Hand-over note, visit to a distributor for schools, small clinics and hobby users.

They want a binocular compound microscope with its own light, for stained specimens on glass slides. It must give 40X to 1000X with 10X eyepieces, and 2500X with a 25X pair they will sell separately. They expect 20,000 a year. Factory cost should stay near 80 dollars.

**Handling.** Pupils carry it in one hand from cupboard to bench, so at most 3.5 kg. The shelves leave 430 mm of height. Users view it seated, and two people on opposite sides of a bench share one instrument without moving it.

**It must take**
- RMS objectives: 20.32 x 0.706 thread, 45 mm from shoulder to specimen, 160 mm tube length
- 23.2 mm eyepieces with an 18 mm field
- slides 76 x 26 x 1 mm with 0.17 mm cover glass
- 32 mm filter discs
- their 5 V, 1 A adapter with a 5.5 x 2.1 plug

**Use**
- Eye spacing 55 to 75 mm, and 4 diopters of correction each way on one eye.
- Controlled movement over 60 x 25 mm of the slide, at every magnification.
- At least 15 mm of room opened below the focus position, for changing slides and wiping off oil.
- Focus that can be set by hand to 1 micron at 1000X and does not sink by itself.

**Abuse.** Pupils wind controls hard into their ends, drive slides into lenses and lean on the stage. Allow 30 N on its front edge without damage. Wrong or reversed adapters will be plugged in, and must not destroy the light.

**Cleaning.** Stage and controls are wiped with 70% ethanol, and immersion oil gets on the top lens and the slide. Nothing is autoclaved.

# The design

**What 1000X asks of the stand**

An oil objective of aperture 1.25 has a depth of focus of about 0.55 x 1.515 / 1.25² = 0.5 micron, so the 1 micron target rules the focus drive. Three loads matter: the weight of whatever moves, taken as 0.75 kg; 30 N on the front edge of the stage; and a hand forcing a knob at its stop.

**Move the stage, bend the light**

Either the optics or the stage can move to focus. Moving optics would carry head and eyepieces past the user's eyes, so the stage moves, on a guide in the arm.

A binocular path is longer than 160 mm: 110 mm from objective shoulder to hinge, 38 mm sideways and 99 mm up the tube to the image make about 247 mm. A lens pair of f -104 and f 109 carries the image on at the same size. Standing upright, this path and the eyepiece would end at 215 + 110 + 109 + 34 = 468 mm, over the shelf limit. A prism tilts it to 30 degrees above horizontal, which suits a seated user and brings the top to 377 mm.

For eye spacing, sliding tubes would change the path length and so the focus. Two halves hinged on the beam do not. With each eye 38 mm from the hinge, a fold of 0 to 88 degrees gives 76 to 54.7 mm.

The head stands on a round dovetail. One thumbscrew frees it to turn full circle for the person opposite.

**A stand for one hand**

Base and arm are die-cast A380 aluminium with walls of about 3 to 4 mm. Grey iron is 2.7 times as heavy for the same wall, and only 0.4 kg of the allowance is left. At 20,000 a year the dies pay. They ask for draft, cored lumps and milling only where something slides or seats. The arm is cored from behind and closed by a moulded cover. Its handle opening, lined in ABS, leaves about 93 x 30 mm for the fingers.

**30 mm and 0.2 mm a turn on one axis**

A 24-tooth pinion of module 0.4 lifts the stage 30 mm a turn. That is quick, but one micron would be 0.012 degrees of knob. A separate fine screw would need a second guide, which the cost target doesn't favour. Instead, four meshes of 12 to 42 teeth sit inside the near coarse knob: 3.5⁴ = 150, so a fine turn moves 0.2 mm and one micron is 1.8 degrees. Three of the wheels are moulded acetal. The last mesh, with the most torque, is steel on brass.

A clutch spring holds the fine shaft to the coarse knob with about 2 N mm, or 300 N mm at the pinion. The stage needs 7.3 N x 4.8 mm = 35 N mm. At a stop the clutch slips, and in slow turning the rack sees 300 / 4.8 = 62 N.

Against sinking, a 110 N wave washer loads the coarse shaft: 110 x 0.15 x (4.6 + 4.0) mm = 142 N mm, four times the stage's torque. A threaded collar sets it.

**Guides and slide**

Ball slides would need no setting, but three bought pairs would eat into the 80 dollars. All three guides are greased 60 degree dovetails, each with a brass gib and three screws. Racks and two coaxial hanging knobs move the slide 70 x 30 mm. The slide lies in the corner of a stamped stainless holder, and a sprung finger pushes it home.

**Lenses that meet glass**

The turret runs on twelve 3 mm balls, tilted 20 degrees so that parked objectives swing up and away. A sprung ball finds each port. A 1 mm slide is in focus 14.5 mm up, and the stop screw is set at 14.7. The 100X lens works 0.13 mm above the cover glass, so at the stop the glass pushes it by 0.07 mm. Thicker slides push further. The 40X and 100X tips therefore retract 2 mm on springs.

**Light**

A 1 W LED shines through a collector, an iris of six leaves and a two-lens condenser of aperture 1.25. A pin in a spiral slot raises the condenser 5.3 mm in 48 degrees, with fewer pieces than a rack. The 32 mm filter sits in a ring that swings out. The lamp draws 1.3 W / 5 V = 0.26 A. The driver board is drawn without its components; it still needs a clamp diode and a resettable fuse against wrong adapters. The external adapter keeps mains out of the base.

**Making and buying**

- Turret, head plate and iris housing are die-cast zinc, which holds pegs and lens seats as cast. The turret's ports and ball race are still cut.
- Covers and knobs are moulded ABS with draft and near-even walls.
- Tubes, barrels and most shafts are turned, with fits cut in one chucking where they must be concentric.
- Metal gears are hobbed, which needs run-out room beside the teeth. Racks are cut from flat bar.
- Holder, finger, iris leaves and detent ring are stamped, each from one thickness.
- Lenses, prisms, LED, switch, potentiometer, balls, wave washers and standard screws are bought.

**Order of assembly**

1. Fit nosepiece and objectives to the arm.
2. Build the stage with its drive and condenser, and slide it up the guide from below. This has to come before the base closes the guide.
3. Set the gib and stop screw, then fit the pinion, focus shafts and knobs.
4. Fit light and driver into the base, screw the arm on from below, then add switch, socket and tray.
5. Join the two halves of the head, cement the prisms, and shift each tube flange up to 0.4 mm until the two images coincide. Clamp the head on and insert the eyepieces.

**Check against the brief**

- *Magnification:* to be tested. The objectives are estimated at 4.0, 9.8, 40.1 and 99.9X, and aberrations are not worked out. A 25X pair fits and gives 2500X, but aperture 1.25 shows no new detail beyond about 1250X.
- *Mass:* met, 3.1 kg of the 3.5 allowed.
- *Height:* met, 377 mm under a 430 mm shelf; 412 mm with one eyepiece swung straight up.
- *Seated and shared viewing:* met, 30 degrees and a full turn.
- *Objectives, eyepieces, slides, filters, plug:* met as drawn, with 20.32 x 0.706 ports, 45 mm from shoulder to specimen, the image 150 mm above the shoulder that a 160 mm tube asks for, 23.2 mm tubes, an 18 mm field stop, a corner for 76 x 26 mm slides, a 32.3 mm filter seat and a 5.5 x 2.1 socket. The rim of the field may get only about 70% of the light, an estimate to be tested.
- *Eye spacing:* met, 54.7 to 76 mm for 55 to 75. *Diopters:* met, 5 each way for 4.
- *Scan area:* met, with 70 x 30 mm of travel for 60 x 25. Holder and finger are stamped from 0.76 mm sheet, so their top lies 0.15 + 0.76 = 0.91 mm above the stage. Even on a 0.9 mm slide the 100X tip stays above it, at 0.9 + 0.17 + 0.13 = 1.20 mm, and the 40X higher still. At 1.5 mm the holder would clear the 40X by only 0.03 mm, and would reach the 100X tip about 3.5 mm before the slide's long edge. The bridge that carries the finger stays at 1.5 mm and takes the thread of its screws, which enter from below. The thin sheet bends more easily, so its grip must be tested.
- *Room below focus:* met, 14.5 + 4 = 18.5 mm, where 15 are asked.
- *Setting to 1 micron:* to be tested. *No sinking:* met by the working above, with the collar set.
- *30 N on the stage:* to be tested. The bracket sees about 23 MPa. The pinion sees 30 x 4.8 + 35 = 179 N mm, more than the washer's 142, so the stage may sink under the hand. To hold it, the washer must press with over 110 x 179 / 142 = 139 N.
- *Winding into stops:* to be tested for the coarse focus: the clutch slips, but the fine knobs must then spin about 150 times as fast as the coarse ones, and their inertia adds to the load. Missed in one case for the fine focus: if the coarse knobs are held fast at a stop while the fine ones are forced, nothing slips and the teeth are overloaded. The last brass wheel, now pressed fast on the pinion shaft, must instead slip on it at about 240 N mm: above the 179 of a hand on the stage, below the 300 that the teeth carry when the clutch slips. That leaves its friction only a quarter either way, so the spring, the faces it presses and the room for them have still to be worked out and tried. It would also cap the load from the spinning fine knobs. To be tested for the stage knobs, which have stop screws but no clutch, and for the condenser, iris, diopter ring and dimmer, which also run into fixed ends.
- *Slides driven into lenses:* to be tested; the sprung tips yield 2 mm.
- *Adapter:* 0.26 A of 1 A, met. *Wrong or reversed adapters:* missed. The driver's circuit has still to be worked out, so that the clamp diode holds the voltage, in either polarity, below what the driver stands and the fuse trips before the diode overheats.
- *Ethanol and oil:* to be tested on paint and ABS. There are no liquid seals, so it may be wiped but not flooded.
- *Cost:* not costed. Pieces, bought parts, assembly and the share of the dies have still to be priced against the 80 dollars.

One clearance is tight. At the top stop the finger's cap passes under the parked objectives with an estimated 1.7 mm, which the first assemblies must confirm. A 1.5 mm holder beneath it would leave 0.9 mm.

design.py (build123d, millimetres) builds the pieces and their assembly, and ends with product, the parts list, where each made piece names the folder of its shop programs. Its other words: bodies: what moves as one, the first standing still; joins: how the copies of a body hold; joints: a tree, each at 0 in the pose drawn; stops: copies that meet at the end of a range; loops: pins that close a linkage; couples: gears, screws, belts and cables; followers: pushed along until they touch; springs: their two ends; cables: drawn only; order: each copy with the way it comes from, and how far; show: about six seconds of the product at work; along: threaded on before the wire is fixed; planet: wheels on a carrier; yearly: how many are made in a year; spec: the ratings, loads, sizes and flows of such a product; lead: screwed in along its way. Part 1 of 4:

FILE: design.py
"""Binocular compound microscope with LED light, mechanical stage and hinged 30 degree head."""
from math import acos, cos, degrees, pi, radians, sin, sqrt, tan

from build123d import *

# The optical axis is the z axis; the arm stands at +x. Stand and stage have their origin on the floor under that axis.
ADD, CUT, KEEP = Mode.ADD, Mode.SUBTRACT, Mode.INTERSECT
UP, DOWN, FRONT, BACK, NEAR, FAR = (0, 0, 1), (0, 0, -1), (-1, 0, 0), (1, 0, 0), (0, -1, 0), (0, 1, 0)
PITCH = {1.6: 0.35, 2: 0.4, 2.5: 0.45, 3: 0.5, 4: 0.7}
SINK = {2: 4.5, 3: 6.7}  # countersinks for ISO 10642
CAST_WALL, PLASTIC_WALL, STOCK, SHEET, THIN_SHEET = 3, 2, 0.3, 1.52, 0.76  # the slide holder and finger are thin, to pass under the 100X tip
RUN, TIGHT = 0.04, 0.04  # play of a running fit, interference of a press fit

# Base
FOOT_H, SEAM, DECK = 8, 21, 64.5
WING_X, WING_Y, NOSE_X, NOSE_Y = (-36, 138), 68, (-49, 141), 30.5
WING_LOW, WING_HIGH, COVER_H, STEP_H = 32, 45, 10, 16
FEET = [(x, y) for x in (-22, 122) for y in (-58, 58)]
COVER_PEGS = [(-27, 46), (120, 42)]
WHEEL_AT, WHEEL_Z, WHEEL_D, WHEEL_H, WHEEL_HUB = (84, -56), 30, 32, 6, 11
BOARD_Z, BOARD_T, BOARD_SIZE, BOARD_AT = 14.4, 1.6, (54, 32), (84, -46)
BOARD_HOLES = [(x, y) for x in (-22, 22) for y in (-11, 11)]
BOARD_PLUGS = [(-12, 11.5), (-2, 11.5), (8, 11.5)]  # LED, switch, supply
SWITCH_AT, SOCKET_AT = (139.3, 12, 40), (140, -12, 40)
LAMP_TOP, LAMP_D, LAMP_RIBS, LAMP_PITCH, COLLECTOR_D, COLLECTOR_Z = 91.5, 38, (46, 45.5, 44.5, 43), 6.7, 30, 82
LAMP_SCREWS, LED_SCREWS = [(0, -15), (0, 15)], [(-7.5, 0), (7.5, 0)]

# Rocker switch, bought whole; a sprung plunger in its rocker runs over a greased see-saw contact blade and snaps past centre
ROCKER_Z, ROCKER_TILT, ROCKER_UNDER, STEM_D, STEM_LONG, CONTACT_X = 0.75, 11, 2, 3.2, 7.4, 5
BLADE_LONG, BLADE_W, BLADE_T, BLADE_Z, BLADE_TILT = 10.6, 3.2, 0.4, ROCKER_Z - 9, 10
TOGGLE_D, TOGGLE_LONG, TOGGLE_WIRE = 2, 4, 0.3  # the plunger, and the wire of its spring

# Arm
ARM_Y, ARM_HEAD_Y, ARM_FRONT, ARM_REAR, ARM_TOP, ARM_STEP, GUIDE_X = 22, 27, -24, 136, 258, 166.5, 70
HANDLE = [(128.5, 149.5, 18), (128.5, 246.5, 18), (89, 246.5, 18), (95, 198, 150), (89, 149.5, 18)]
HANDLE_MIDDLE = (HANDLE[0][1] + HANDLE[1][1]) / 2
ARM_FEET = [(x, y) for x in (89, 126) for y in (-14.5, 14.5)]
HATCH = Plane(origin=(60, 0, 230), x_dir=(0, 1, 0), z_dir=(1, 0, 1))
HATCH_SIZE, HATCH_SCREWS = (32, 30), [(-10, -2), (10, -2)]
DOVETAIL = 60  # flank angle of all guides, which slide on grease
GIB_LONG, GIB_H, GIB_T, GIB_ROOM, GIB_SCREWS, GIB_SEAT = 70, 3.2, 2, 2.2, (-25, 0, 25), (2.1, 0.6)  # three screws set each guide's gib to no play
GUIDE_Y, GUIDE_DEEP, GUIDE_END, GUIDE_CUTTER = 13, 6.3, 156, 14
SOCKET_D, SOCKET_Z, CLAMP_Z, CLAMP_R, SEAT_SCREW = 38, 250.5, 254.2, 18.05, (10, 15.4)
STOP_X = 74
SHELF_Z, NOSE_PLAN = 144, (9.2, 0)  # web across the column, middle of the nose boss

# Focus; the pieces on its shaft are built along z, with z = 0 in the middle of the arm
MODULE, BACKLASH = 0.4, 0.05
FOCUS_AT, FOCUS_TEETH = (100, 0, 112), 24
RISE, FALL = 14.7, 4  # a 1.0 slide is in focus at 14.5, the thinnest at 14.6
SLIDER_Z, SLIDER_BACK, RACK_Z, RACK_W = (68.5, 141), 80.6, (92, 122), 14
SHAFT_D, SHAFT_FLATS, SHAFT_END, PINION_JOURNAL, BUSH_D, BUSH_END, HUB_D = 6, 4.9, 39.5, 8, 12, 14, 12
FINE_D, FINE_TIP, FINE_END, FINE_FLAT, FINE_HUB = 3, 2.5, 65, 2.1, 9
KNOB_Z, WEB_Z, KNOB_BELLY, KNOB_BORE, DIAL_Z, FINE_TOP = (27, 51), (33, 36), 41, 40.6, 51.3, 70
WHEEL, PINION = (42, -0.3), (12, 0.3)  # teeth and shift in each of the fine drive's four meshes, 150 : 1 in all
PLANET_R, PLANET_ANGLES, PLANET_PLAY = MODULE * (WHEEL[0] + PINION[0]) / 2, (0, 60, 120), 0.08
SUN_Z, SECOND_Z, MIDDLE_Z, FIRST_Z, DISC_Z = (29.5, 32.5), (39.8, 42.4), (42.8, 44.8), (45.2, 47.2), 47.6
WEB_BORES, DISC_BORE, DISC_POSTS, TENSION_THREAD = (6.2, 2.1, 2.1), 2.5, (15.5, (175, 240, 305)), (16, 1)

# Stage
STAGE_TOP, STAGE_UNDER, STAGE_Y, STAGE_REAR, BRACKET_TOP = 154, 138, 64.5, 66, 137.7
WAY_Y, WAY_TOP = (-36, 48), 142  # dovetail of the fore-and-aft travel, at its neck
LEDGE_X, LEDGE_Z, RAIL_X, RAIL_W, RAIL_Z = 44.3, 144.2, 57.5, 8.6, (148.4, 151.6)
Y_TRAVEL, X_TRAVEL, Y_STOP, X_STOP = (-28, 2), (-45, 25), (-8, -44.5), (RAIL_X, -42)
STALK, Y_TEETH, X_TEETH, POST_D, POST_SEAT, AXLE_D = (40, -56.5), 36, 27, 8, 12, 5
POST_Z, BARREL_Z, BARREL_D, POST_THREAD, AXLE_END = (90, 144), (95, 136.8), 13.2, (0.75, 96), 80
Y_RACK_X, Y_RACK_Z, X_RACK_Y, X_RACK_Z = (6, 50), (131.5, 134.5), (-88, -6), (145.2, 148.4)
Y_KNOB, X_KNOB = (25.5, 88, 108), (22, 71, 86)  # diameter, bottom, top
CARRIAGE_Y, HOLDER_Z = (-88, 50), 154.15
BRACKET_SCREWS = [(x, y) for x in (28, 50) for y in (-13, 13)]
HOLDER_SCREWS, BRIDGE_SCREWS, PINION_COVER_SCREWS = [(49.5, -27), (49.5, 35)], [(58, 56.5), (58, 70.5)], [(29.5, -60.5), (50.5, -60.5)]
FINGER_AT, FINGER_OPEN, FINGER_PIN, FINGER_FLATS = (39, 67.5), 25, 5, 3.5
CAP_H = 6.5  # at the top stop the finger cap passes under the parked objectives
TAB_ANGLE, TAB_ROOT, TAB_LONG, TAB_W, TAB_RISE = 108, 11, 14, 5, 25  # the finger's thumb tab
COIL_R, COIL_WIRE, COIL_TURNS, COIL_PITCH, COIL_LEG, COIL_FREE = 4, 0.8, 3, 0.9, 4.5, 48
HOLDER = [(-8, -38, 2), (58, -38, 2), (58, 44, 4), (63, 51, 4), (63, 75.5, 2), (47.5, 75.5, 1), (46, 70, 0.8), (53, 70, 0.8), (53, 63.5, 4), (50.63, 59.32, 0.8), (44.29, 62.28, 0.8),
          (32, 54.5, 6), (27, 46, 1), (27, 30, 1), (40, 24, 2), (40, -11, 2), (27, -16, 1), (27, -25, 0.8), (30, -25, 1.4), (30, -28, 1.4), (-8, -28, 2)]  # its corner takes a 76 x 26 slide
FINGER = [(-6, 4, 3), (-24.6, -6.2, 30), (-55.6, -38.8, 1), (-53.5, -41, 1), (-36.5, -31.5, 3), (-29, -19.5, 8), (-12, -7, 6), (3, -6, 3), (5, -2.5, 1), (13, -2.5, 1), (13, 2.5, 1),
          (5, 2.5, 1)]  # its edge meets the slide's corner at 45 degrees
BRIDGE = [(63, 51.5, 2), (63, 76.5, 2), (30, 76.5, 8.9), (30, 58.5, 8.9), (45, 58.5, 4), (51, 51.5, 2)]

# Condenser and iris
SLEEVE_D, SLEEVE_BORE, SLEEVE_Z, SPIRAL_Z, SPIRAL_LEAD, SPIRAL_TURN, SPIRAL_PIN = 40, 35, 116, 123, 40, (-30, 18), 3.6
CONDENSER_TOP, IRIS_Z, IRIS_D, IRIS_BORE, IRIS_LID, IRIS_OPEN = 151.7, (106.5, 114), 47, 43, 111, 20
LEAVES, LEAF_T, LEAF_STEP, LEAF_Z, PEG_R, PEG_D, PEG_ANGLES, LEAF_SWING = 6, 0.3, 0.33, 107.7, 18, 1.5, (30, 12), 30
IRIS_RING_Z, LEVER_ANGLE, IRIS_SCREWS, FILTER_PIVOT = 109.9, 145, (205, 325, 85), (20.5, 259)
LEAF_ANGLES = [33 + k * 360 / LEAVES for k in range(LEAVES)]

# Nosepiece and objectives; RMS thread, 45 from shoulder to specimen
SHOULDER, TILT, PORT_R, RMS, RMS_PITCH, RMS_LONG = 214.5, 20, 16.5, 20.32, 0.706, 4.5
NOSE = Plane(origin=(PORT_R * cos(radians(TILT)), 0, SHOULDER + PORT_R * sin(radians(TILT))),
             x_dir=(cos(radians(TILT)), 0, sin(radians(TILT))), z_dir=(-sin(radians(TILT)), 0, cos(radians(TILT))))
PORTS = [Rot(0, 0, 90 * k) * Pos(-PORT_R, 0, 0) * Rot(0, TILT, 0) for k in range(4)]
TURRET_D, TURRET_Z, DISH_D, DISH_Z, DISH_TOP, STUD_D, PORT_FACE, PORT_DEEP = 57, (-4, 10.9), 53, 11.5, 20.7, 4, 22.2, 7.4
DETENT_R, DETENT_ANGLE, DETENT_BALL, NOTCH_W, DISH_SCREWS = 21, 45, 2.5, 1.7, (17.5, (0, 100, 260))
RACE_R, RACE_BALL, RACE_BALLS, RACE_GROOVE = 25.5, 3, 12, 3.175  # the ring of balls that carries and centres the turret
DETENT_RING, CAGE = (37.5, 46.6, 0.76), (46.6, 55.4, 0.38)  # bore, outside, thickness
KNURL_D, KNURL_Z, CELL_D, CELL_SEAT, RETAINER, RETAINER_Z = 23.5, (-12, -6.5), 14, -27, (17, 0.75), -4.5

# Head; its pieces have z along the eyepieces, x to the far side and the origin on the hinge
INCLINE = 30
HEAD = Plane(origin=(37.8, 0, 294.4), x_dir=(0, 1, 0), z_dir=(cos(radians(INCLINE)), 0, sin(radians(INCLINE))))
HEAD_Z, HEAD_PLAN, HEAD_ARC = 260, [(45.5, -26.5, 4), (45.5, 26.5, 4), (-37, 23.5, 5), (-41, 0, 60), (-37, -23.5, 5)], ((-39, 265.5), (-11, 291.3), (27, 311.3))
HEAD_SCREWS = [(-31, -14), (-31, 14), (36, -17), (36, 17)]
EYE_X, HALF_R, KNUCKLE_R, HALF_H, KNUCKLE_H, PLATE_Z, SEAM_X, FLANGE_TOP, FOLD = 38, 21, 16.5, 66, 32, 63, 22.5, 70.5, 88
PIVOT_D, PIVOT_THREAD, PIVOT_BORE, PIVOT_WALL, PIVOT_WASHER, RELAY = 22.5, (21, 1), 18, 4.5, 1.2, (20, 3)
PRISM, PRISM_Z, TILTING, TILTING_Z, TUBE_LENS_D, TUBE_LENS_Z = 18, (7, 42), 14, 252.4, 12.7, 250.3  # for an 18 mm field
PRISM_SCREWS, FLANGE_SCREWS = [(26, 9), (26, 57)], (17, (0, 125, 235))
TUBE_D, TUBE_THREAD, TUBE_TOP, EYEPIECE_FIT, EYEPIECE_D, EYEPIECE_LONG, EYEPIECE_SHANK = 27, (24, 0.75), 109, 23.2, 26.5, 34, 20  # the 23.2 fit of DIN eyepieces
OCULAR_D, OCULAR_CLEAR, FIELD_STOP, IMAGE_Z, STOP_THREAD = 20, 18.6, 18, -10, (21, 0.5)  # the DIN image plane, 10 under the eyepiece's shoulder
DIOPTER_PITCH, DIOPTER_STARTS, DIOPTER_STEP, DIOPTER_ZERO, DIOPTER_Z = 1.5, 6, 25, 25, 90.5  # a diopter is 0.625 mm, or a step of 25 degrees
DIOPTER_LEAD, DIOPTER_TURN = DIOPTER_PITCH * DIOPTER_STARTS, 5 * DIOPTER_STEP


# Ways of building that many pieces share
def polar(r, angle):
    return r * cos(radians(angle)), r * sin(radians(angle))


def outline(corners):
    """A face from corners (x, y) or (x, y, radius)."""
    if sum(a[0] * b[1] - b[0] * a[1] for a, b in zip(corners, corners[1:] + corners[:1])) < 0:
        corners = corners[::-1]
    marks = []
    for before, here, after in zip(corners[-1:] + corners[:-1], corners, corners[1:] + corners[:1]):
        at = Vector(here[:2])
        a, b = (Vector(before[:2]) - at).normalized(), (Vector(after[:2]) - at).normalized()
        r, half = here[2] if len(here) > 2 else 0, acos(a.dot(b)) / 2
        marks.append((at + a * r / tan(half), at + (a + b).normalized() * (r / sin(half) - r), at + b * r / tan(half)) if r else (at, None, at))
    edges = []
    for (start, middle, end), following in zip(marks, marks[1:] + marks[:1]):
        edges += [Edge.make_three_point_arc(start, middle, end)] if middle is not None else []
        edges.append(Edge.make_line(end, following[0]))
    return Face(Wire(edges))


def rectangle(x0, x1, y0, y1, r=0):
    return outline([(x0, y0, r), (x1, y0, r), (x1, y1, r), (x0, y1, r)])


def disc(d, at=(0, 0)):
    return Face(Wire.make_circle(d / 2)).moved(Pos(*at))


def inset(face, by):
    inner = Face(face.outer_wire().offset_2d(-by, kind=Kind.INTERSECTION)) if by else face
    return inner if inner.normal_at().Z > 0 else -inner


def pad(face, start, end, draft=0, on=Plane.XY, mode=ADD):
    """Extrudes a face from one height to another; with draft it narrows toward the end."""
    way = (0, 0, abs(end - start))
    solids = [Solid.extrude_taper(f, way, draft) if draft else Solid.extrude(f, way) for f in face.faces()]
    add([(s if end > start else s.mirror(Plane.XY)).moved(on.location * Pos(0, 0, start)) for s in solids], mode=mode)


def revolved(profile):
    """Corners (diameter, height) or (diameter, height, radius), turned about z."""
    return Solid.revolve(outline([(d / 2, *rest) for d, *rest in profile]).moved(Plane.XZ.location), 360, Axis.Z)


def spin(profile, at=Location(), mode=ADD):
    add(revolved(profile).moved(at), mode=mode)


def post(d, start, end, at=(0, 0), draft=0, on=Plane.XY, mode=ADD):
    """A round boss or core of diameter d at its start; with draft it widens toward the end."""
    spin([(0, start), (d, start), (d + 2 * abs(end - start) * tan(radians(draft)), end), (0, end)], on.location * Pos(*at), mode)


def around(solid, count, mode=CUT, step=None, first=0):
    add([solid.rotate(Axis.Z, first + k * (step or 360 / count)) for k in range(count)], mode=mode)


def block(x0, x1, y0, y1, z0, z1):
    return Solid.make_box(x1 - x0, y1 - y0, z1 - z0).moved(Pos(x0, y0, z0))


def hole(at, along, d, depth, sink=None, ream=None):
    return {"at": tuple(at), "along": tuple(along), "d": d, "depth": depth, **({"countersink": sink} if sink else {}), **({"ream": ream} if ream else {})}


def tapped(at, along, size, depth, pitch=None):
    step = pitch or PITCH[size]
    core = round(size - step, 2) if size < 13 else int(2 * (size - step) + 0.5) / 2
    return {**hole(at, along, core, depth + 2 * step), "tap": size, "tap_depth": depth, "pitch": step}


def seat(h, lift=0):
    """Where a screw stands in a hole, with its head so far above the mouth."""
    return Plane(origin=h["at"], z_dir=-Vector(h["along"])).location * Pos(0, 0, lift)


def drill(holes):
    tools = []
    for h in holes:
        d, depth = h.get("ream", h["d"]), h["depth"]
        mouth = h.get("countersink", h.get("tap", d))
        upper = [(mouth, -h["tap_depth"]), (d, -h["tap_depth"])] if "tap" in h else [(mouth, 0), (d, (d - mouth) / 2)] if mouth > d else []
        tools.append(revolved([(0, 1), (mouth, 1), *upper, (d, -depth), (0, -depth - 0.3 * d)]).moved(seat(h)))
    add(tools, mode=CUT)


def turned(outside, inside=None, knurl=None):
    """A piece from its outer and inner profile, both from the top down; knurl: (diameter, from, to, lines)."""
    with BuildPart() as part:
        spin(outside + (inside[::-1] if inside else [(0, outside[-1][1]), (0, outside[0][1])]))
        if knurl:
            d, low, high, lines = knurl
            around(Solid.extrude(outline([(d / 2 - 0.25, 0), (d / 2 + 0.1, -0.35), (d / 2 + 0.1, 0.35)]), (0, 0, high - low)).moved(Pos(0, 0, low)), lines)
    return part.part


def gear(teeth, shift=0):
    """Involute outline at 20 degrees, with a tooth on +x."""
    pitch_r = MODULE * teeth / 2
    base, root, tip = pitch_r * cos(radians(20)), pitch_r + MODULE * (shift - 1.25), pitch_r + MODULE * (shift + 1)
    involute = lambda r: tan(acos(min(1, base / r))) - acos(min(1, base / r))
    half = lambda r: degrees((MODULE * (pi / 2 + 2 * shift * tan(radians(20))) - BACKLASH) / (2 * pitch_r) + involute(pitch_r) - involute(r))
    low = max(base, root + 0.1)
    radii, edges = (low, (low + tip) / 2, tip), []
    for k in range(teeth):
        side = lambda r, way, n=k: polar(r, n * 360 / teeth + way * half(max(r, low)))
        edges += [Edge.make_line(side(root, -1), side(low, -1)), Edge.make_three_point_arc(*[side(r, -1) for r in radii]), Edge.make_line(side(tip, -1), side(tip, 1)),
                  Edge.make_three_point_arc(*[side(r, 1) for r in radii[::-1]]), Edge.make_line(side(low, 1), side(root, 1)), Edge.make_line(side(root, 1), side(root, -1, k + 1))]
    return Face(Wire(edges))


def meshed(phase, teeth, towards, mate_teeth):
    """The turn of a gear that lies in the direction `towards` from one that is turned by `phase`."""
    return towards + 180 + 180 / mate_teeth + (towards - phase) * teeth / mate_teeth


def rack_gaps(start, end):
    return range(int((start + 1) / (pi * MODULE)), int((end - 1) / (pi * MODULE)) + 1)


def rack(start, end, back):
    """A rack along x with its pitch line on y = 0, teeth toward +y and a gap at x = 0."""
    step, flank, corners = pi * MODULE, tan(radians(20)), []
    gap = lambda y: step / 4 + BACKLASH / 2 + y * flank
    for k in rack_gaps(start, end):
        corners += [(k * step + way * gap(y), y) for way, y in ((-1, MODULE), (-1, -1.25 * MODULE), (1, -1.25 * MODULE), (1, MODULE))]
    return outline([(start, -back), (start, MODULE), *corners, (end, MODULE), (end, -back)])


def flare(depth):
    return depth / tan(radians(DOVETAIL))


# Gibs of the focus, fore-and-aft and cross guides
GIBS = [Plane(origin=(GUIDE_X + 1.4, GUIDE_Y - GIB_ROOM + flare(1.4), 110), x_dir=DOWN, z_dir=BACK).location,
        Pos(10, WAY_Y[1] - GIB_ROOM + flare(0.4), STAGE_UNDER + 0.4),
        Plane(origin=(RAIL_X + RAIL_W / 2 - flare(RAIL_Z[1] - RAIL_Z[0] - 0.08), 10, RAIL_Z[0] + 0.08), x_dir=NEAR, z_dir=UP).location]
GIB, GIB_SEAT_Y = [(0, 0), (GIB_T, 0), (GIB_T + flare(GIB_H), GIB_H), (flare(GIB_H), GIB_H)], GIB_T + flare(GIB_H / 2) - GIB_SEAT[1]
GIB_TIPS = [Plane(origin=(x, GIB_SEAT_Y, GIB_H / 2), z_dir=FAR).location for x in GIB_SCREWS]
GIB_HOLES = [hole((x, GIB_SEAT_Y + GIB_SEAT[1], GIB_H / 2), NEAR, GIB_SEAT[0], GIB_SEAT[1] - 0.17) for x in GIB_SCREWS]


def gib_holes(gib, wall):
    """Tapped from so far behind the screws' tips."""
    return [tapped((gib * tip * Pos(0, 0, wall)).position, -Plane(gib * tip).z_dir, 2, wall + 0.6) for tip in GIB_TIPS]


def make_gib():
    """The screws' tips stand in its seats and keep it from wandering."""
    with BuildPart() as gib:
        pad(outline(GIB), -GIB_LONG / 2, GIB_LONG / 2, on=Plane.YZ)
        drill(GIB_HOLES)
    return gib.part


# Base
def under_wing_line(lift):
    """All that lies under the sweeping top line of the base's wings, raised by lift."""
    line = [(-60, 0), (150, 0), (150, WING_HIGH + lift), (75, WING_HIGH + lift, 200), (-10, WING_LOW + lift, 150), (-60, WING_LOW + lift)]
    return Solid.extrude(outline(line), (0, 0, 200)).moved(Plane.XZ.location * Pos(0, 0, -100))


def top_edges(part):
    """The rim of the faces that look up."""
    edges = [e for f in part.faces() if f.normal_at().Z > 0.9 for e in f.edges()]
    return [e for e in edges if edges.count(e) == 1]


def base_form(wall):
    """The base's outside, or with a wall its inside."""
    with BuildPart() as wings:
        pad(rectangle(WING_X[0] + wall, WING_X[1] - wall, wall - WING_Y, WING_Y - wall, 8 - wall), SEAM, DECK, 1.5)
        add(under_wing_line(-wall), mode=KEEP)
    with BuildPart() as step:
        for z, front, rear, y in ((SEAM, *NOSE_X, NOSE_Y), (DECK, NOSE_X[0] + 5, NOSE_X[1] - 1.5, NOSE_Y - 1.5)):
            with BuildSketch(Plane.XY.offset(z)):
                add(rectangle(front + wall, rear - wall, wall - y, y - wall, 7 - wall))
        loft(ruled=True)
        add(under_wing_line(STEP_H - wall), mode=KEEP)
        fillet(top_edges(step.part), 1.5)
    with BuildPart() as ridge:
        for z, front, rear, y in ((40, -37, 139.5, 26), (DECK - wall, -26, 138.5, 24)):
            with BuildSketch(Plane.XY.offset(z)):
                add(rectangle(front + wall, rear - wall, wall - y, y - wall, 6 - wall))
        loft(ruled=True)
        fillet(ridge.faces().sort_by(Axis.Z)[-1].edges(), 1.5)
    return wings.part + step.part + ridge.part


def wing_top(x):
    return WING_LOW if x < 0 else WING_HIGH


BOARD_POSTS = [(BOARD_AT[0] + x, BOARD_AT[1] + y) for x, y in BOARD_HOLES]
FOOT_HOLES = [tapped((x, y, SEAM), UP, 3, 6.5) for x, y in FEET]
BOARD_POST_HOLES = [tapped((x, y, BOARD_Z + BOARD_T), UP, 3, 6) for x, y in BOARD_POSTS]
LED_HOLES = [tapped((x, y, DECK), DOWN, 2, 4) for x, y in LED_SCREWS]
ARM_FOOT_HOLES = [hole((x, y, DECK - CAST_WALL), UP, 4.5, 4) for x, y in ARM_FEET]
LAMP_HOLES = [hole((x, y, DECK - CAST_WALL), UP, 2.6, 4) for x, y in LAMP_SCREWS]
WIRE_HOLE, GROMMET = polar(13.2, 30), (3, 5, 8, 1.5)  # bore, hole, flange, and the thickness of panel and flanges
BASE_HOLES = (FOOT_HOLES + BOARD_POST_HOLES + LED_HOLES + ARM_FOOT_HOLES + LAMP_HOLES + [hole((*WIRE_HOLE, DECK - GROMMET[3]), DOWN, GROMMET[1], 3), tapped(SOCKET_AT, FRONT, 8, 5, 1)]
              + [hole((x, side * y, wing_top(x)), DOWN, 5.4, 4) for x, y in COVER_PEGS for side in (-1, 1)])


def make_base(cast=False):
    shell = base_form(0) - base_form(CAST_WALL)
    with BuildPart() as base:
        add(shell)
        for x, y in FEET:
            post(7.5, SEAM, wing_top(x) - 1, (x, y), 2)
        for at in BOARD_POSTS:
            post(6, BOARD_Z + BOARD_T, WING_HIGH - 2.5, at, 1.5)
        pad(rectangle(WHEEL_AT[0] - 15, WHEEL_AT[0] + 15, WHEEL_Z - 0.6, WHEEL_Z + WHEEL_H + 0.6, 0.8), WING_Y + 0.5, WING_Y - 4, 1.5, Plane.XZ, CUT)
        rear = Plane(origin=SWITCH_AT, x_dir=FAR, z_dir=BACK)
        pad(rectangle(-9, 9, -7, 7, 1.5), 2, 0, 3, rear, CUT)
        pad(rectangle(-6.75, 6.75, -4.25, 4.25), 0, -2.5, 0, rear, CUT)  # cut-out of a 15 x 10.5 rocker switch
        post(12, 0, 2, draft=3, on=Plane(origin=SOCKET_AT, z_dir=BACK), mode=CUT)
        post(GROMMET[2] + 1, DECK - GROMMET[3], DECK, WIRE_HOLE, 3, mode=CUT)
        if not cast:
            drill(BASE_HOLES)
    return base.part


def make_tray():
    with BuildPart() as tray:
        for wall, mode in ((0, ADD), (2.5, CUT)):
            for (front, rear), y, r in ((WING_X, WING_Y, 8), (NOSE_X, NOSE_Y, 7)):
                with BuildPart(mode=mode) as form:
                    pad(rectangle(front + wall, rear - wall, wall - y, y - wall, r - wall), SEAM, FOOT_H + wall, 2)
                    fillet(form.faces().sort_by(Axis.Z)[0].edges(), 1 if wall else 2)
        for at in FEET:
            post(7, SEAM, FOOT_H + 1, at, 1)
            post(3.4, SEAM, FOOT_H, at, 1, mode=CUT)
    return tray.part


def make_far_cover():
    edge = WING_Y - (WING_LOW - SEAM) * tan(radians(1.5))
    with BuildPart() as cover:
        for wall, mode in ((0, ADD), (PLASTIC_WALL, CUT)):
            with BuildPart(mode=mode) as form:
                x0, x1, y0, y1 = WING_X[0] + 0.3 + wall, WING_X[1] - 0.3 - wall, NOSE_Y - 0.3 + wall, edge - wall
                pad(outline([(x0, y0), (x1, y0), (x1, y1, 7.7 - wall), (x0, y1, 7.7 - wall)]), WING_LOW, DECK, 1.5)
                add(under_wing_line(COVER_H - wall), mode=KEEP)
                fillet([e for e in top_edges(form.part) if e.center().Y > y0 + 2], 3 - wall)
        add(under_wing_line(0), mode=CUT)
        for x, y in COVER_PEGS:
            post(6.4, wing_top(x), wing_top(x) + COVER_H - 1, (x, y), 1)
            post(4.9, wing_top(x) - 3, wing_top(x), (x, y))
            post(2.2, wing_top(x) + COVER_H - PLASTIC_WALL, wing_top(x) - 3, (x, y), 0.6, mode=CUT)
    return cover.part


def make_near_cover():
    return make_far_cover().mirror(Plane.XZ)


def make_light_housing():
    ribs = [p for k, d in enumerate(LAMP_RIBS) for z in [DECK + k * LAMP_PITCH] for p in ((LAMP_D, z), (d, z + 0.3), (d, z + 3.7), (LAMP_D, z + 4))]
    with BuildPart() as housing:
        spin([(34.4, DECK), (LAMP_RIBS[0] - 0.6, DECK), *ribs[1:], (LAMP_D, LAMP_TOP, 0.5), (34, LAMP_TOP), (33.6, COLLECTOR_Z + 2.5), (COLLECTOR_D + 0.1, COLLECTOR_Z + 2.5),
              (COLLECTOR_D + 0.1, COLLECTOR_Z), (COLLECTOR_D - 3, COLLECTOR_Z), (COLLECTOR_D - 3, COLLECTOR_Z - 2), (33.8, COLLECTOR_Z - 2)])
        for at in LAMP_SCREWS:
            post(5, DECK, COLLECTOR_Z - 2, at, 0.7)
            post(1.75, DECK + 8, DECK, at, 0.5, mode=CUT)
    return housing.part


def flatted(d, left):
    """A round with one flat, toward +x."""
    return (disc(d) & rectangle(-d, left - d / 2, -d, d)).faces()[0]


def make_thumbwheel():
    with BuildPart() as wheel:
        spin([(0, WHEEL_H - 2), (WHEEL_D - 5.2, WHEEL_H - 2), (WHEEL_D - 5, 0), (WHEEL_D, 0), (WHEEL_D - 0.2, WHEEL_H), (10, WHEEL_H), (9.8, WHEEL_HUB), (0, WHEEL_HUB)])
        around(Solid.make_cone(0.7, 0.8, WHEEL_H).moved(Pos(WHEEL_D / 2, 0, 0)), 36)
        pad(flatted(6.07, 4.57), WHEEL_H - 2, WHEEL_HUB, 0.5, mode=CUT)  # grips a 6 mm D shaft
    return wheel.part


def make_driver_board():
    with BuildPart() as board:
        pad(rectangle(-BOARD_SIZE[0] / 2, BOARD_SIZE[0] / 2, -BOARD_SIZE[1] / 2, BOARD_SIZE[1] / 2), 0, BOARD_T)
        for at in BOARD_HOLES:
            post(3.2, 0, BOARD_T, at, mode=CUT)
        for x in (-4.8, 4.8):  # the potentiometer's lugs
            slot([(x, WHEEL_AT[1] - BOARD_AT[1] + y) for y in (-0.35, 0.35)], 1.1, 0, BOARD_T)
    return board.part


# Arm
ARM_SIDE = [(GUIDE_X - 0.8, DECK - 5), (ARM_REAR, DECK - 5), (ARM_REAR, ARM_TOP - 5, 22), (20, ARM_TOP, 200), (ARM_FRONT - 10, ARM_TOP), (ARM_FRONT - 10, 247),
            (62, 236.5, 22), (81, 198, 60), (81, ARM_STEP, 1), (GUIDE_X - 0.8, ARM_STEP, 2.5)]
DISH_ROOM = [(0, DISH_TOP), (TURRET_D, DISH_TOP), (TURRET_D + 3, DISH_TOP - 13), (0, DISH_TOP - 13)]
DISH_HOLES = [hole((*polar(DISH_SCREWS[0], a), DISH_Z), UP, 3.4, 10, SINK[3]) for a in DISH_SCREWS[1]]
BOSS_HOLES = [tapped(NOSE.from_local_coords((*polar(DISH_SCREWS[0], a), DISH_TOP)), NOSE.z_dir, 3, 7.5) for a in DISH_SCREWS[1]]
HATCH_HOLES = [tapped(HATCH.from_local_coords((x, y, 0)), HATCH.z_dir, 3, 12) for x, y in HATCH_SCREWS]
REAR_RIB = (15.8, 228)
REAR_HOLES = [tapped((ARM_REAR - PLASTIC_WALL, y, z), FRONT, 3, 7) for y, z in ((0, DECK + 3.3), (0, SHELF_Z), REAR_RIB, (-REAR_RIB[0], REAR_RIB[1]))]
CLAMP_HOLES = [tapped((x, side * ARM_HEAD_Y, CLAMP_Z), (0, -side, 0), 4, 13.5) for x, side in ((0, -1), (-SEAT_SCREW[0], 1), (SEAT_SCREW[0], 1))]
STOP_HOLE = tapped((STOP_X, 0, ARM_STEP - 5), UP, 3, 6)
ARM_HOLES = (BOSS_HOLES + HATCH_HOLES + REAR_HOLES + CLAMP_HOLES + [STOP_HOLE, hole((FOCUS_AT[0], -ARM_Y, FOCUS_AT[2]), FAR, BUSH_D - 0.2, 2 * ARM_Y + 2, ream=BUSH_D)]
             + [tapped((x, y, DECK), UP, 4, 10) for x, y in ARM_FEET] + gib_holes(GIBS[0], 8.1))


def hatch_shape(play=0):
    return rectangle(play - HATCH_SIZE[0] / 2, HATCH_SIZE[0] / 2 - play, play - HATCH_SIZE[1] / 2, HATCH_SIZE[1] / 2 - play, 4 - play)


def slab(face):
    """A side outline, run through the arm."""
    return Solid.extrude(face, (0, 0, 80)).moved(Plane.XZ.location * Pos(0, 0, -40))


def wedge(rear, front, draft=0.6):
    """A plan that narrows from the back of the arm forward."""
    half = [(ARM_REAR + x, rear + x * tan(radians(draft))) for x in (5, front - ARM_REAR)]
    return Solid.extrude(outline(half + [(x, -y) for x, y in half[::-1]]), (0, 0, 300))


def arm_skin(deep):
    """The arm's side outline, drawn in by a depth."""
    return slab(inset(outline([(ARM_REAR, 0), *ARM_SIDE[2:8], (81, 0)]), deep))


def hatch_recess():
    with BuildPart() as recess:
        pad(hatch_shape(-0.4), -12, 12, 1.5, HATCH)
        add(arm_skin(PLASTIC_WALL), mode=CUT)
        pad(rectangle(55, 68, -5.5, 5.5, 2), 226, 245, 2)  # a pin steadies the long core through this window
    return recess.part


def rear_panel(play, low):
    return slab(outline([(150, low), (150, 270), (124 + play, 270), (116 + play, 240), (116, low)])) & wedge(ARM_Y - 2.6 - play, 110) - arm_skin(PLASTIC_WALL)


def rear_core():
    # The die has no slanted slide, so the arm is cored from behind and closed by a cover
    lower = [(141, DECK + 6), (141, SHELF_Z - 2.3), (76, SHELF_Z - 3), (76, DECK + 6.7)]
    upper = [(141, SHELF_Z + 2.3), (141, 251.2), (47.5, 250.3), (47.5, 244.3), (66, 242.3, 26), (84, 205.5, 40), (84, 160.5, 2), (76, 160.3), (76, SHELF_Z + 3)]
    with BuildPart() as core:
        add([slab(outline(lower)), slab(outline(upper))])
        add(wedge(ARM_Y - 4, 40), mode=KEEP)
        for side in (-1, 1):
            pad(rectangle(*sorted((side * (REAR_RIB[0] - 3), side * 25)), REAR_RIB[1] - 3, REAR_RIB[1] + 3, 2), ARM_REAR, 60, -0.6, Plane.YZ, CUT)
        add(rear_panel(0, DECK - STOCK))
    return core.part


def guide_core():
    with BuildPart() as core:
        pad(rectangle(0.7 - GUIDE_Y, GUIDE_Y - 0.7, DECK - 5, GUIDE_END + 3, 2), GUIDE_X - 2, 82, 0.8, Plane.YZ)
        pad(rectangle(-RACK_W / 2 - 0.8, RACK_W / 2 + 0.8, DECK - 5, DECK + 8), 81, 98, 1, Plane.YZ)
    return core.part


def nose_core():
    with BuildPart() as core:
        pad((disc(DISH_D - 6, NOSE_PLAN) & rectangle(-30, 21, -30, 30)).faces()[0], 225, SOCKET_Z - 3, 1.5)
        for side in (-1, 1):
            pad(rectangle(1, 7.8, *sorted((side * 14.2, side * 30)), 2), 225, SOCKET_Z - 3, -1.5, mode=CUT)
    return core.part


HEAD_POCKETS = [(249.2, [(29.5, -2.9, 1.2), (22, -2.9, 1.2), (18, -15, 12), (7, -24.5, 1), (14, -24.5, 20), (44, -21.8, 1.2), (44, 21.8, 1.2), (14, 24.5, 20), (-21.5, 24.5, 7),
                         (-21.5, 11, 1.2), (-18, 11, 1.2), (-12, 21, 18), (17, 21, 18), (22, 2.9, 1.2), (29.5, 2.9, 1.2)]),
                (249.2, [(-21.5, -10, 1), (-8, -24.5, 1), (-21.5, -24.5, 7)]),
                (242.8, [(41.2, -8, 20), (33.5, -22.2, 1), (44.8, -21.3, 1), (44.8, 21.3, 1), (33.5, 22.2, 1), (41.2, 8, 20)])]  # floor and outline, under the head
SOCKET_ENDS = [(0, 0), (0, -2)]  # with its thumbscrew undone, the head slides out from under the two seat screws and lifts off


def socket_core():
    with BuildPart() as core:
        post(20.6, SOCKET_Z - 3, SOCKET_Z + 0.5, draft=3)
        slot(SOCKET_ENDS, SOCKET_D - 0.8, ARM_TOP + 1, SOCKET_Z + 0.5, 3, ADD)
        for floor, corners in HEAD_POCKETS:
            pad(outline(corners), ARM_TOP + 1, floor, 3)
        spin(DISH_ROOM, Pos(0.5, 0, CAST_WALL) * NOSE.location, CUT)
    return core.part


def make_arm(cast=False):
    cores = [rear_core(), guide_core(), nose_core(), socket_core(), hatch_recess()]
    with BuildPart() as arm:
        for side in (-1, 1):
            pad(outline(ARM_SIDE), 0, side * (ARM_HEAD_Y + 1), 1, Plane.XZ)
        plan = [(ARM_REAR + 5, ARM_Y), (72, ARM_Y, 100), (15, ARM_HEAD_Y, 100), (ARM_FRONT + 1, ARM_HEAD_Y, 10), (ARM_FRONT - 1.5, 0, 100)]
        pad(outline(plan + [(x, -y, *r) for x, y, *r in plan[-2::-1]]), DECK - STOCK, ARM_TOP + 1, mode=KEEP)
        flanks = [f for f in arm.faces() if abs(f.normal_at().Y) > 0.3 or f.center().X < ARM_FRONT + 3]
        fillet([e for f in flanks for e in f.edges() if sum(e in g.edges() for g in flanks) == 1 and e.center().Z > DECK + 1], 1.5)
        with BuildPart():
            spin([(0, DISH_TOP), (DISH_D - 0.6, DISH_TOP), (DISH_D, DISH_TOP + 18), (0, DISH_TOP + 18)], NOSE.location)
            add(block(-40, 60, -40, 40, 200, SOCKET_Z), mode=KEEP)
        for side in (-1, 1):
            pad(outline(HANDLE), side * (ARM_Y + 1), 0, 1.5, Plane.XZ, CUT)
        add(cores, mode=CUT)
        spin(DISH_ROOM, NOSE.location, CUT)
        if not cast:
            add([block(0, 140, -30, 30, 60, DECK), block(GUIDE_X - 2, GUIDE_X, -30, 30, DECK, ARM_STEP + 1)], mode=CUT)
            for deep in (0, GUIDE_DEEP):
                r = GUIDE_CUTTER / 2 - flare(GUIDE_DEEP - deep)
                with BuildSketch(Plane.YZ.offset(GUIDE_X + deep)):
                    add(rectangle(-GUIDE_Y - flare(deep), GUIDE_Y + flare(deep), DECK - 20, GUIDE_END + r, r))
            loft(ruled=True, mode=CUT)
            slot(SOCKET_ENDS, SOCKET_D, SOCKET_Z, ARM_TOP + 1)
            drill(ARM_HOLES)
    return arm.part


def make_handle_liner():
    """Built from the middle of the arm outward; the two are alike."""
    opening = outline([(x, z - HANDLE_MIDDLE, r) for x, z, r in HANDLE])
    with BuildPart() as liner:
        pad(inset(opening, -2), ARM_Y, ARM_Y + 1.5, 3)
        fillet(liner.faces().sort_by(Axis.Z)[-1].edges(), 0.8)
        pad(inset(opening, 0.08), ARM_Y, 0.05, 1.5)
        pad(inset(opening, 1.6), ARM_Y + 1.5, 0, 1.5, mode=CUT)
    return liner.part


HATCH_SEAT = 4  # of the screw heads, behind the hatch plane


def make_arm_cover():
    """Built on the hatch plane, under the bend."""
    with BuildPart() as cover:
        pad(hatch_shape(0.1), -10, 12, 1)
        add(arm_skin(0.2).moved(HATCH.location.inverse()), mode=KEEP)
        add(arm_skin(PLASTIC_WALL).moved(HATCH.location.inverse()), mode=CUT)
        for at in HATCH_SCREWS:
            post(3.4, -5, 12, at, mode=CUT)
            post(6, -5, HATCH_SEAT, at, mode=CUT)
    return cover.part


def make_rear_cover():
    with BuildPart() as cover:
        add(rear_panel(0.15, DECK + 0.5))
        add(arm_skin(0.2), mode=KEEP)
        for h in REAR_HOLES:
            post(3.4, ARM_REAR - 3, ARM_REAR, h["at"][1:], on=Plane.YZ, mode=CUT)
    return cover.part


# Focus
def on_focus(side):
    return Plane(origin=FOCUS_AT, x_dir=BACK, z_dir=(0, side, 0)).location


RACK_LINE = FOCUS_AT[0] - MODULE * FOCUS_TEETH / 2
RACK_SCREWS = [hole((GUIDE_X, 0, z), BACK, 3.4, 12, SINK[3]) for z in (RACK_Z[0] + 6, RACK_Z[1] - 6)]
LEG_LOW, LEG_HIGH, LEG_FRONT = 74.5, 133, 60
SLIDER_HOLES = RACK_SCREWS + [tapped((GUIDE_X, 0, LEG_LOW), BACK, 4, 12), hole((SLIDER_BACK, 0, LEG_HIGH), FRONT, 3.4, 12, SINK[3])]
SLIDER_Y = (-GUIDE_Y, GUIDE_Y - GIB_ROOM)
SLIDER = [p for y, out in zip(SLIDER_Y, (-1, 1)) for wide in [y + out * flare(5.4)]
          for p in [(GUIDE_X, y), (GUIDE_X + 5.4, wide), (GUIDE_X + 6, wide), (GUIDE_X + 6, out * 9), (SLIDER_BACK, out * 9)][::-out]]
FOCUS_RACK_HOLES = [tapped((SLIDER_BACK, 0, h["at"][2]), BACK, 3, 7) for h in RACK_SCREWS]


def make_slider():
    with BuildPart() as slider:
        pad(outline(SLIDER), *SLIDER_Z)
        drill(SLIDER_HOLES)
    return slider.part


def make_focus_rack():
    with BuildPart() as bar:
        pad(rack(RACK_Z[0] - FOCUS_AT[2], RACK_Z[1] - FOCUS_AT[2], RACK_LINE - SLIDER_BACK), -RACK_W / 2, RACK_W / 2,
            on=Plane(origin=(RACK_LINE, 0, FOCUS_AT[2]), x_dir=UP, z_dir=FAR))
        drill(FOCUS_RACK_HOLES)
    return bar.part


def mirrored(half):
    return half + [(d, -z) for d, z in half[::-1]]


def tip_d(teeth, shift=0):
    return MODULE * (teeth + 2 + 2 * shift)


# The pinion shaft is a sleeve on the coarse shaft and carries the sun gear; the near coarse knob carries the planets. The clutch spring holds the fine shaft to
# that knob, so the coarse knobs turn the whole train as one. The fine knobs turn the sun gear alone, while the tension washer holds the coarse knobs.
# No brake lies between the stage and the gears: its weight keeps every mesh on one flank, up and down. At a stop, clutch or tension washer slips
PINION_HALF, SHAFT_THREAD, THRUST_Z = RACK_W / 2, (SHAFT_D, 0.75), (-BUSH_END, 3 - BUSH_END)
PINION_SHAFT = [(PINION_JOURNAL - 0.6, WEB_Z[0] - 0.2), (PINION_JOURNAL, SUN_Z[1]), (PINION_JOURNAL, PINION_HALF), (tip_d(FOCUS_TEETH), PINION_HALF),
                (tip_d(FOCUS_TEETH), -PINION_HALF), (PINION_JOURNAL, -PINION_HALF), (PINION_JOURNAL, THRUST_Z[1] + 0.1)]
COARSE_SHAFT = [(SHAFT_D - 1, SHAFT_END), (SHAFT_D, SHAFT_END - 0.5), (SHAFT_D, THRUST_Z[1]), (10, THRUST_Z[1]), (10, THRUST_Z[0]), (SHAFT_D, THRUST_Z[0]),
                (SHAFT_D, 0.5 - SHAFT_END), (SHAFT_D - 1, -SHAFT_END)]
BUSH_PLAY, SUN_BORE, SUN_HUB = 0.07, PINION_JOURNAL - 0.03, SUN_Z[0] - 3  # pressing takes 0.02 of the play
BUSH_BORE = SHAFT_D + BUSH_PLAY
SUN_BLANK = [(tip_d(*WHEEL), SUN_Z[1]), (tip_d(*WHEEL), SUN_Z[0]), (12, SUN_Z[0]), (12, SUN_HUB)]


def make_pinion_shaft():
    with BuildPart() as shaft:
        add(turned(PINION_SHAFT[:2] + PINION_SHAFT[-1:], through(PINION_SHAFT, BUSH_BORE)))
        pad(gear(FOCUS_TEETH) - disc(BUSH_BORE), -PINION_HALF, PINION_HALF)
    return shaft.part


def make_coarse_shaft():
    with BuildPart() as shaft:
        add(turned(COARSE_SHAFT, through(COARSE_SHAFT, FINE_D + 0.1)))
        for end in (-1, 1):
            pad(rectangle(-4, 4, -4, 4) - rectangle(-SHAFT_FLATS / 2, SHAFT_FLATS / 2, -3.5, 3.5), end * WEB_Z[0], end * SHAFT_END, mode=CUT)
    return shaft.part


def make_sun_gear():
    with BuildPart() as wheel:
        pad(gear(*WHEEL) - disc(SUN_BORE), *SUN_Z)
        add(turned(SUN_BLANK[2:], through(SUN_BLANK[2:], SUN_BORE)))
    return wheel.part

BUSH_FOOT = [(BUSH_D + TIGHT, ARM_Y), (BUSH_D + TIGHT, BUSH_END + 0.5), (BUSH_D - 1, BUSH_END)]
SUN_BUSH = [(14.4, SUN_HUB - 0.2), (15, SUN_HUB - 0.5), (15, ARM_Y), *BUSH_FOOT]
TENSION_BUSH = [(14.8, 29.5), (TENSION_THREAD[0], 28.9), (TENSION_THREAD[0], 24.6), (14.5, 24.6), (14.5, 23), (17, 23), (17, ARM_Y), *BUSH_FOOT]
COLLAR_TOP, COLLAR_D = WEB_Z[0] - 0.5, 46
COLLAR = ([(19, COLLAR_TOP), (20, COLLAR_TOP - 0.5), (20, 26.5), (COLLAR_D, 26.5), (COLLAR_D, 23.5)],
          [(6.5, COLLAR_TOP), (6.5, 31.1), (15, 31.1), (15, 29.6), (TENSION_THREAD[0], 29.6), (TENSION_THREAD[0], 23.5)], (COLLAR_D, 23.5, 26.5, 100))


def through(profile, d):
    return [(d, profile[0][1]), (d, profile[-1][1])]


def make_sun_bush():
    return turned(SUN_BUSH, through(SUN_BUSH, PINION_JOURNAL + BUSH_PLAY))


def make_tension_bush():
    return turned(TENSION_BUSH, through(TENSION_BUSH, BUSH_BORE))


def make_tension_collar():
    return turned(*COLLAR)


WEB_HOLES = [hole((*polar(PLANET_R, a), WEB_Z[1]), DOWN, d - 0.1, 4, ream=d) for a, d in zip(PLANET_ANGLES, WEB_BORES)]


def make_coarse_knob(cast=False):
    """The near one carries the reduction gears; the far one is alike."""
    with BuildPart() as rib:
        for z, r, w in ((KNOB_Z[0] + 1.5, 22.9, 1.3), (KNOB_BELLY, 25.2, 1.8), (KNOB_Z[1] - 4, 23.9, 1.3)):
            with BuildSketch(Plane.XY.offset(z)):
                Polygon((21, -w - 0.6), (r, -w), (r, w), (21, w + 0.6), align=None)
        loft(ruled=True)
    with BuildPart() as knob:
        spin([(KNOB_BORE, KNOB_Z[0]), (43.8, KNOB_Z[0]), (48.4, KNOB_BELLY), (44.6, KNOB_Z[1]), (KNOB_BORE + 0.2, KNOB_Z[1]), (KNOB_BORE - 0.2, WEB_Z[1]),
              (0, WEB_Z[1]), (0, WEB_Z[0]), (KNOB_BORE - 0.2, WEB_Z[0])])
        around(rib.part, 14, ADD)
        post(HUB_D - 0.08, *WEB_Z, mode=CUT)
        add(block(-24, -22.1, -0.25, 0.25, KNOB_Z[1] - 2.5, KNOB_Z[1]), mode=CUT)  # the mark that the fine dial is read by
        for angle in DISC_POSTS[1]:
            post(4.8, DISC_Z, WEB_Z[1], polar(DISC_POSTS[0], angle), 1)
            post(1.75, WEB_Z[1] + 1, DISC_Z, polar(DISC_POSTS[0], angle), 0.5, mode=CUT)
        if not cast:
            drill(WEB_HOLES)
    return knob.part


HUB, HUB_EYE = ([(HUB_D, z) for z in WEB_Z[::-1]], (HUB_D, *WEB_Z, 30)), (SHAFT_FLATS + 0.05, SHAFT_D + 0.05, 1.2)


def make_knob_hub():
    """Takes the nut's clamp and the shaft's flats, so that neither bears on plastic"""
    wide, long, r = HUB_EYE
    with BuildPart() as hub:
        add(turned(HUB[0], None, HUB[1]))
        pad(rectangle(-wide / 2, wide / 2, -long / 2, long / 2, r), *WEB_Z, mode=CUT)
    return hub.part


def make_fine_knob():
    """A turn moves the stage 0.2 mm; its 100 ticks are 2 microns apart."""
    with BuildPart() as knob:
        spin([(36, DIAL_Z), (41.6, DIAL_Z), (41.4, DIAL_Z + 0.8), (36, DIAL_Z + 4), (34.8, DIAL_Z + 4), (28.6, FINE_TOP - 0.8, 2), (14, FINE_TOP, 30), (0, FINE_TOP), (0, FINE_TOP - 2.4),
              (23.4, FINE_TOP - 2.8), (30, DIAL_Z + 2.2), (34, DIAL_Z + 1.8)])
        post(5.6, FINE_END - FINE_HUB, FINE_TOP - 2, draft=1)
        pad(flatted(FINE_TIP + RUN, FINE_FLAT + RUN), FINE_END - FINE_HUB, FINE_TOP - 2.4, mode=CUT)
        around(Solid.make_cylinder(2, 14).moved(Pos(17.9, 0, DIAL_Z + 4.8) * Rot(0, -5, 0)), 16)
        around(block(-2.4, 1.6, -0.2, 0.2, -0.2, 0.5).moved(Pos(19.35, 0, DIAL_Z + 2.4) * Rot(0, 50, 0) * Pos(0.4, 0, 0)), 100)
    return knob.part


# The clutch spring pinches the gear disc between the fine pinion and a washer. Its 2 N mm hold 300 at the pinion shaft, where the stage weighs 35.
FINE_PINION_Z, FINE_BORE, CLUTCH_WASHER = (FIRST_Z[0], DISC_Z), FINE_TIP - 0.02, (2.7, 6, 0.5)
CLUTCH_Z = DISC_Z + SHEET + CLUTCH_WASHER[2]
FINE_SHAFT = mirrored([(FINE_TIP, FINE_END), (FINE_TIP, FINE_PINION_Z[0]), (FINE_D, FINE_PINION_Z[0])])
CLUTCH_SPRING = (4.4, 0.4, FINE_END - FINE_HUB - CLUTCH_Z)  # outside, wire, fitted length


def make_fine_shaft():
    with BuildPart() as shaft:
        add(turned(FINE_SHAFT))
        for end in (-1, 1):
            pad(rectangle(FINE_FLAT - FINE_TIP / 2, 2, -2, 2), end * (FINE_END - FINE_HUB - 1), end * FINE_END, mode=CUT)
    return shaft.part


def make_fine_pinion():
    with BuildPart() as pinion:
        pad(gear(*PINION) - disc(FINE_BORE), *FINE_PINION_Z)
    return pinion.part


def coil(outside, wire, long):
    return ring(outside - 2 * wire, outside, long)


def make_clutch_spring():
    return coil(*CLUTCH_SPRING)


def planet_gear(level, driven):
    """A wheel, with the pinion under it that drives the wheel of the level below."""
    with BuildPart() as wheel:
        pad(gear(*WHEEL), *level)
        pad(gear(*PINION), driven[0] - 0.3, level[0])
        post(3.1, WEB_Z[1] + 0.1, driven[0] - 0.3, draft=1)
        post(WEB_BORES[1] - PLANET_PLAY, WEB_Z[0] + 0.4, WEB_Z[1] + 0.1)
        post(3.2, DISC_Z - 0.2, level[1], draft=1)
        post(DISC_BORE - PLANET_PLAY, level[1], DISC_Z + SHEET)
    return wheel.part


def make_first_gear():
    return planet_gear(FIRST_Z, MIDDLE_Z)


def make_middle_gear():
    return planet_gear(MIDDLE_Z, SECOND_Z)


SECOND_PINION_Z, SECOND_SHANK, SECOND_PIVOT, SECOND_JOURNAL = (SUN_Z[0], WEB_Z[0] + 0.2), 3, DISC_BORE - RUN, WEB_BORES[0] - PLANET_PLAY
SECOND_BLANK = [(SECOND_PIVOT, DISC_Z + SHEET), (SECOND_PIVOT, DISC_Z - 0.15), (SECOND_SHANK, DISC_Z - 0.15), (SECOND_SHANK, SECOND_PINION_Z[1]), *[(tip_d(*PINION), z) for z in SECOND_PINION_Z[::-1]]]
SECOND_KNURL = (SECOND_SHANK, WEB_Z[1] + 1, SECOND_Z[1], 10)


def make_second_pinion():
    with BuildPart() as pinion:
        add(turned(SECOND_BLANK[:4], None, SECOND_KNURL))
        pad(gear(*PINION), *SECOND_PINION_Z)
    return pinion.part


SECOND_BORE = hole((0, 0, SECOND_Z[1]), DOWN, SECOND_SHANK - 0.2, 10, ream=SECOND_SHANK - 0.07)


def make_second_gear(cast=False):
    with BuildPart() as wheel:
        add(turned([(7.1, SECOND_Z[0]), (7, WEB_Z[1] + 0.05), (SECOND_JOURNAL, WEB_Z[1] + 0.05), (SECOND_JOURNAL, SECOND_PINION_Z[1])]))
        pad(gear(*WHEEL), *SECOND_Z)
        post(SECOND_SHANK - 0.5, SECOND_Z[1], SECOND_PINION_Z[1], draft=0.5, mode=CUT)
        if not cast:
            drill([SECOND_BORE])
    return wheel.part


DISC_D = 39
DISC_HOLES = [((0, 0), FINE_TIP + 0.4), *[(polar(DISC_POSTS[0], a), 2.5) for a in DISC_POSTS[1]]]
DISC_PIVOTS = [hole((*polar(PLANET_R, a), SHEET), DOWN, DISC_BORE - 0.1, SHEET + 1, ream=DISC_BORE) for a in PLANET_ANGLES]


def stamped(face, thickness, holes=()):
    with BuildPart() as plate:
        pad(face, 0, thickness)
        for at, d in holes:
            post(d, 0, thickness, at, mode=CUT)
    return plate.part


def make_gear_disc():
    with BuildPart() as plate:
        add(stamped(disc(DISC_D), SHEET, DISC_HOLES))
        drill(DISC_PIVOTS)
    return plate.part


LOCK_NUT = ([(6.4, 3), (7, 2.7), (7, 0.3), (6.4, 0)], [(3, 3), (3, 0)], (7, 0.3, 2.7, 22))


def make_lock_nut():
    return turned(*LOCK_NUT)


# Stage
SPIRAL_R = (SLEEVE_D + SLEEVE_BORE) / 4
SPIRAL_SLOPE, SPIRAL_W, SPIRAL_Y, SPIRAL_DEEP = SPIRAL_LEAD / (2 * pi * SPIRAL_R), SPIRAL_PIN + 0.4, (9.8, -13), 11.5
LEG_SEAT, SLEEVE_LEAD = LEG_FRONT + 4.5, SLEEVE_Z + 3
BRACKET_HOLES = [tapped((x, y, BRACKET_TOP), DOWN, 3, 7.5) for x, y in BRACKET_SCREWS] + [tapped((GUIDE_X, 0, LEG_HIGH), FRONT, 3, 6.5), hole((GUIDE_X, 0, LEG_LOW), FRONT, 4.5, 6)]


def bracket_core():
    """Hollows the leg from behind."""
    with BuildPart() as core:
        pad(rectangle(-14.5, 14.5, SLIDER_Z[0] + 3, BRACKET_TOP - 3, 2), GUIDE_X + STOCK, LEG_FRONT + 3.5, 4, Plane.YZ)
        for half, low, high in ((4.6, 60, LEG_LOW + 4.6), (2.7, LEG_HIGH - 2.7, 145)):
            pad(rectangle(-half, half, low, high, 2), GUIDE_X + STOCK, LEG_FRONT, -3, Plane.YZ, CUT)
    return core.part
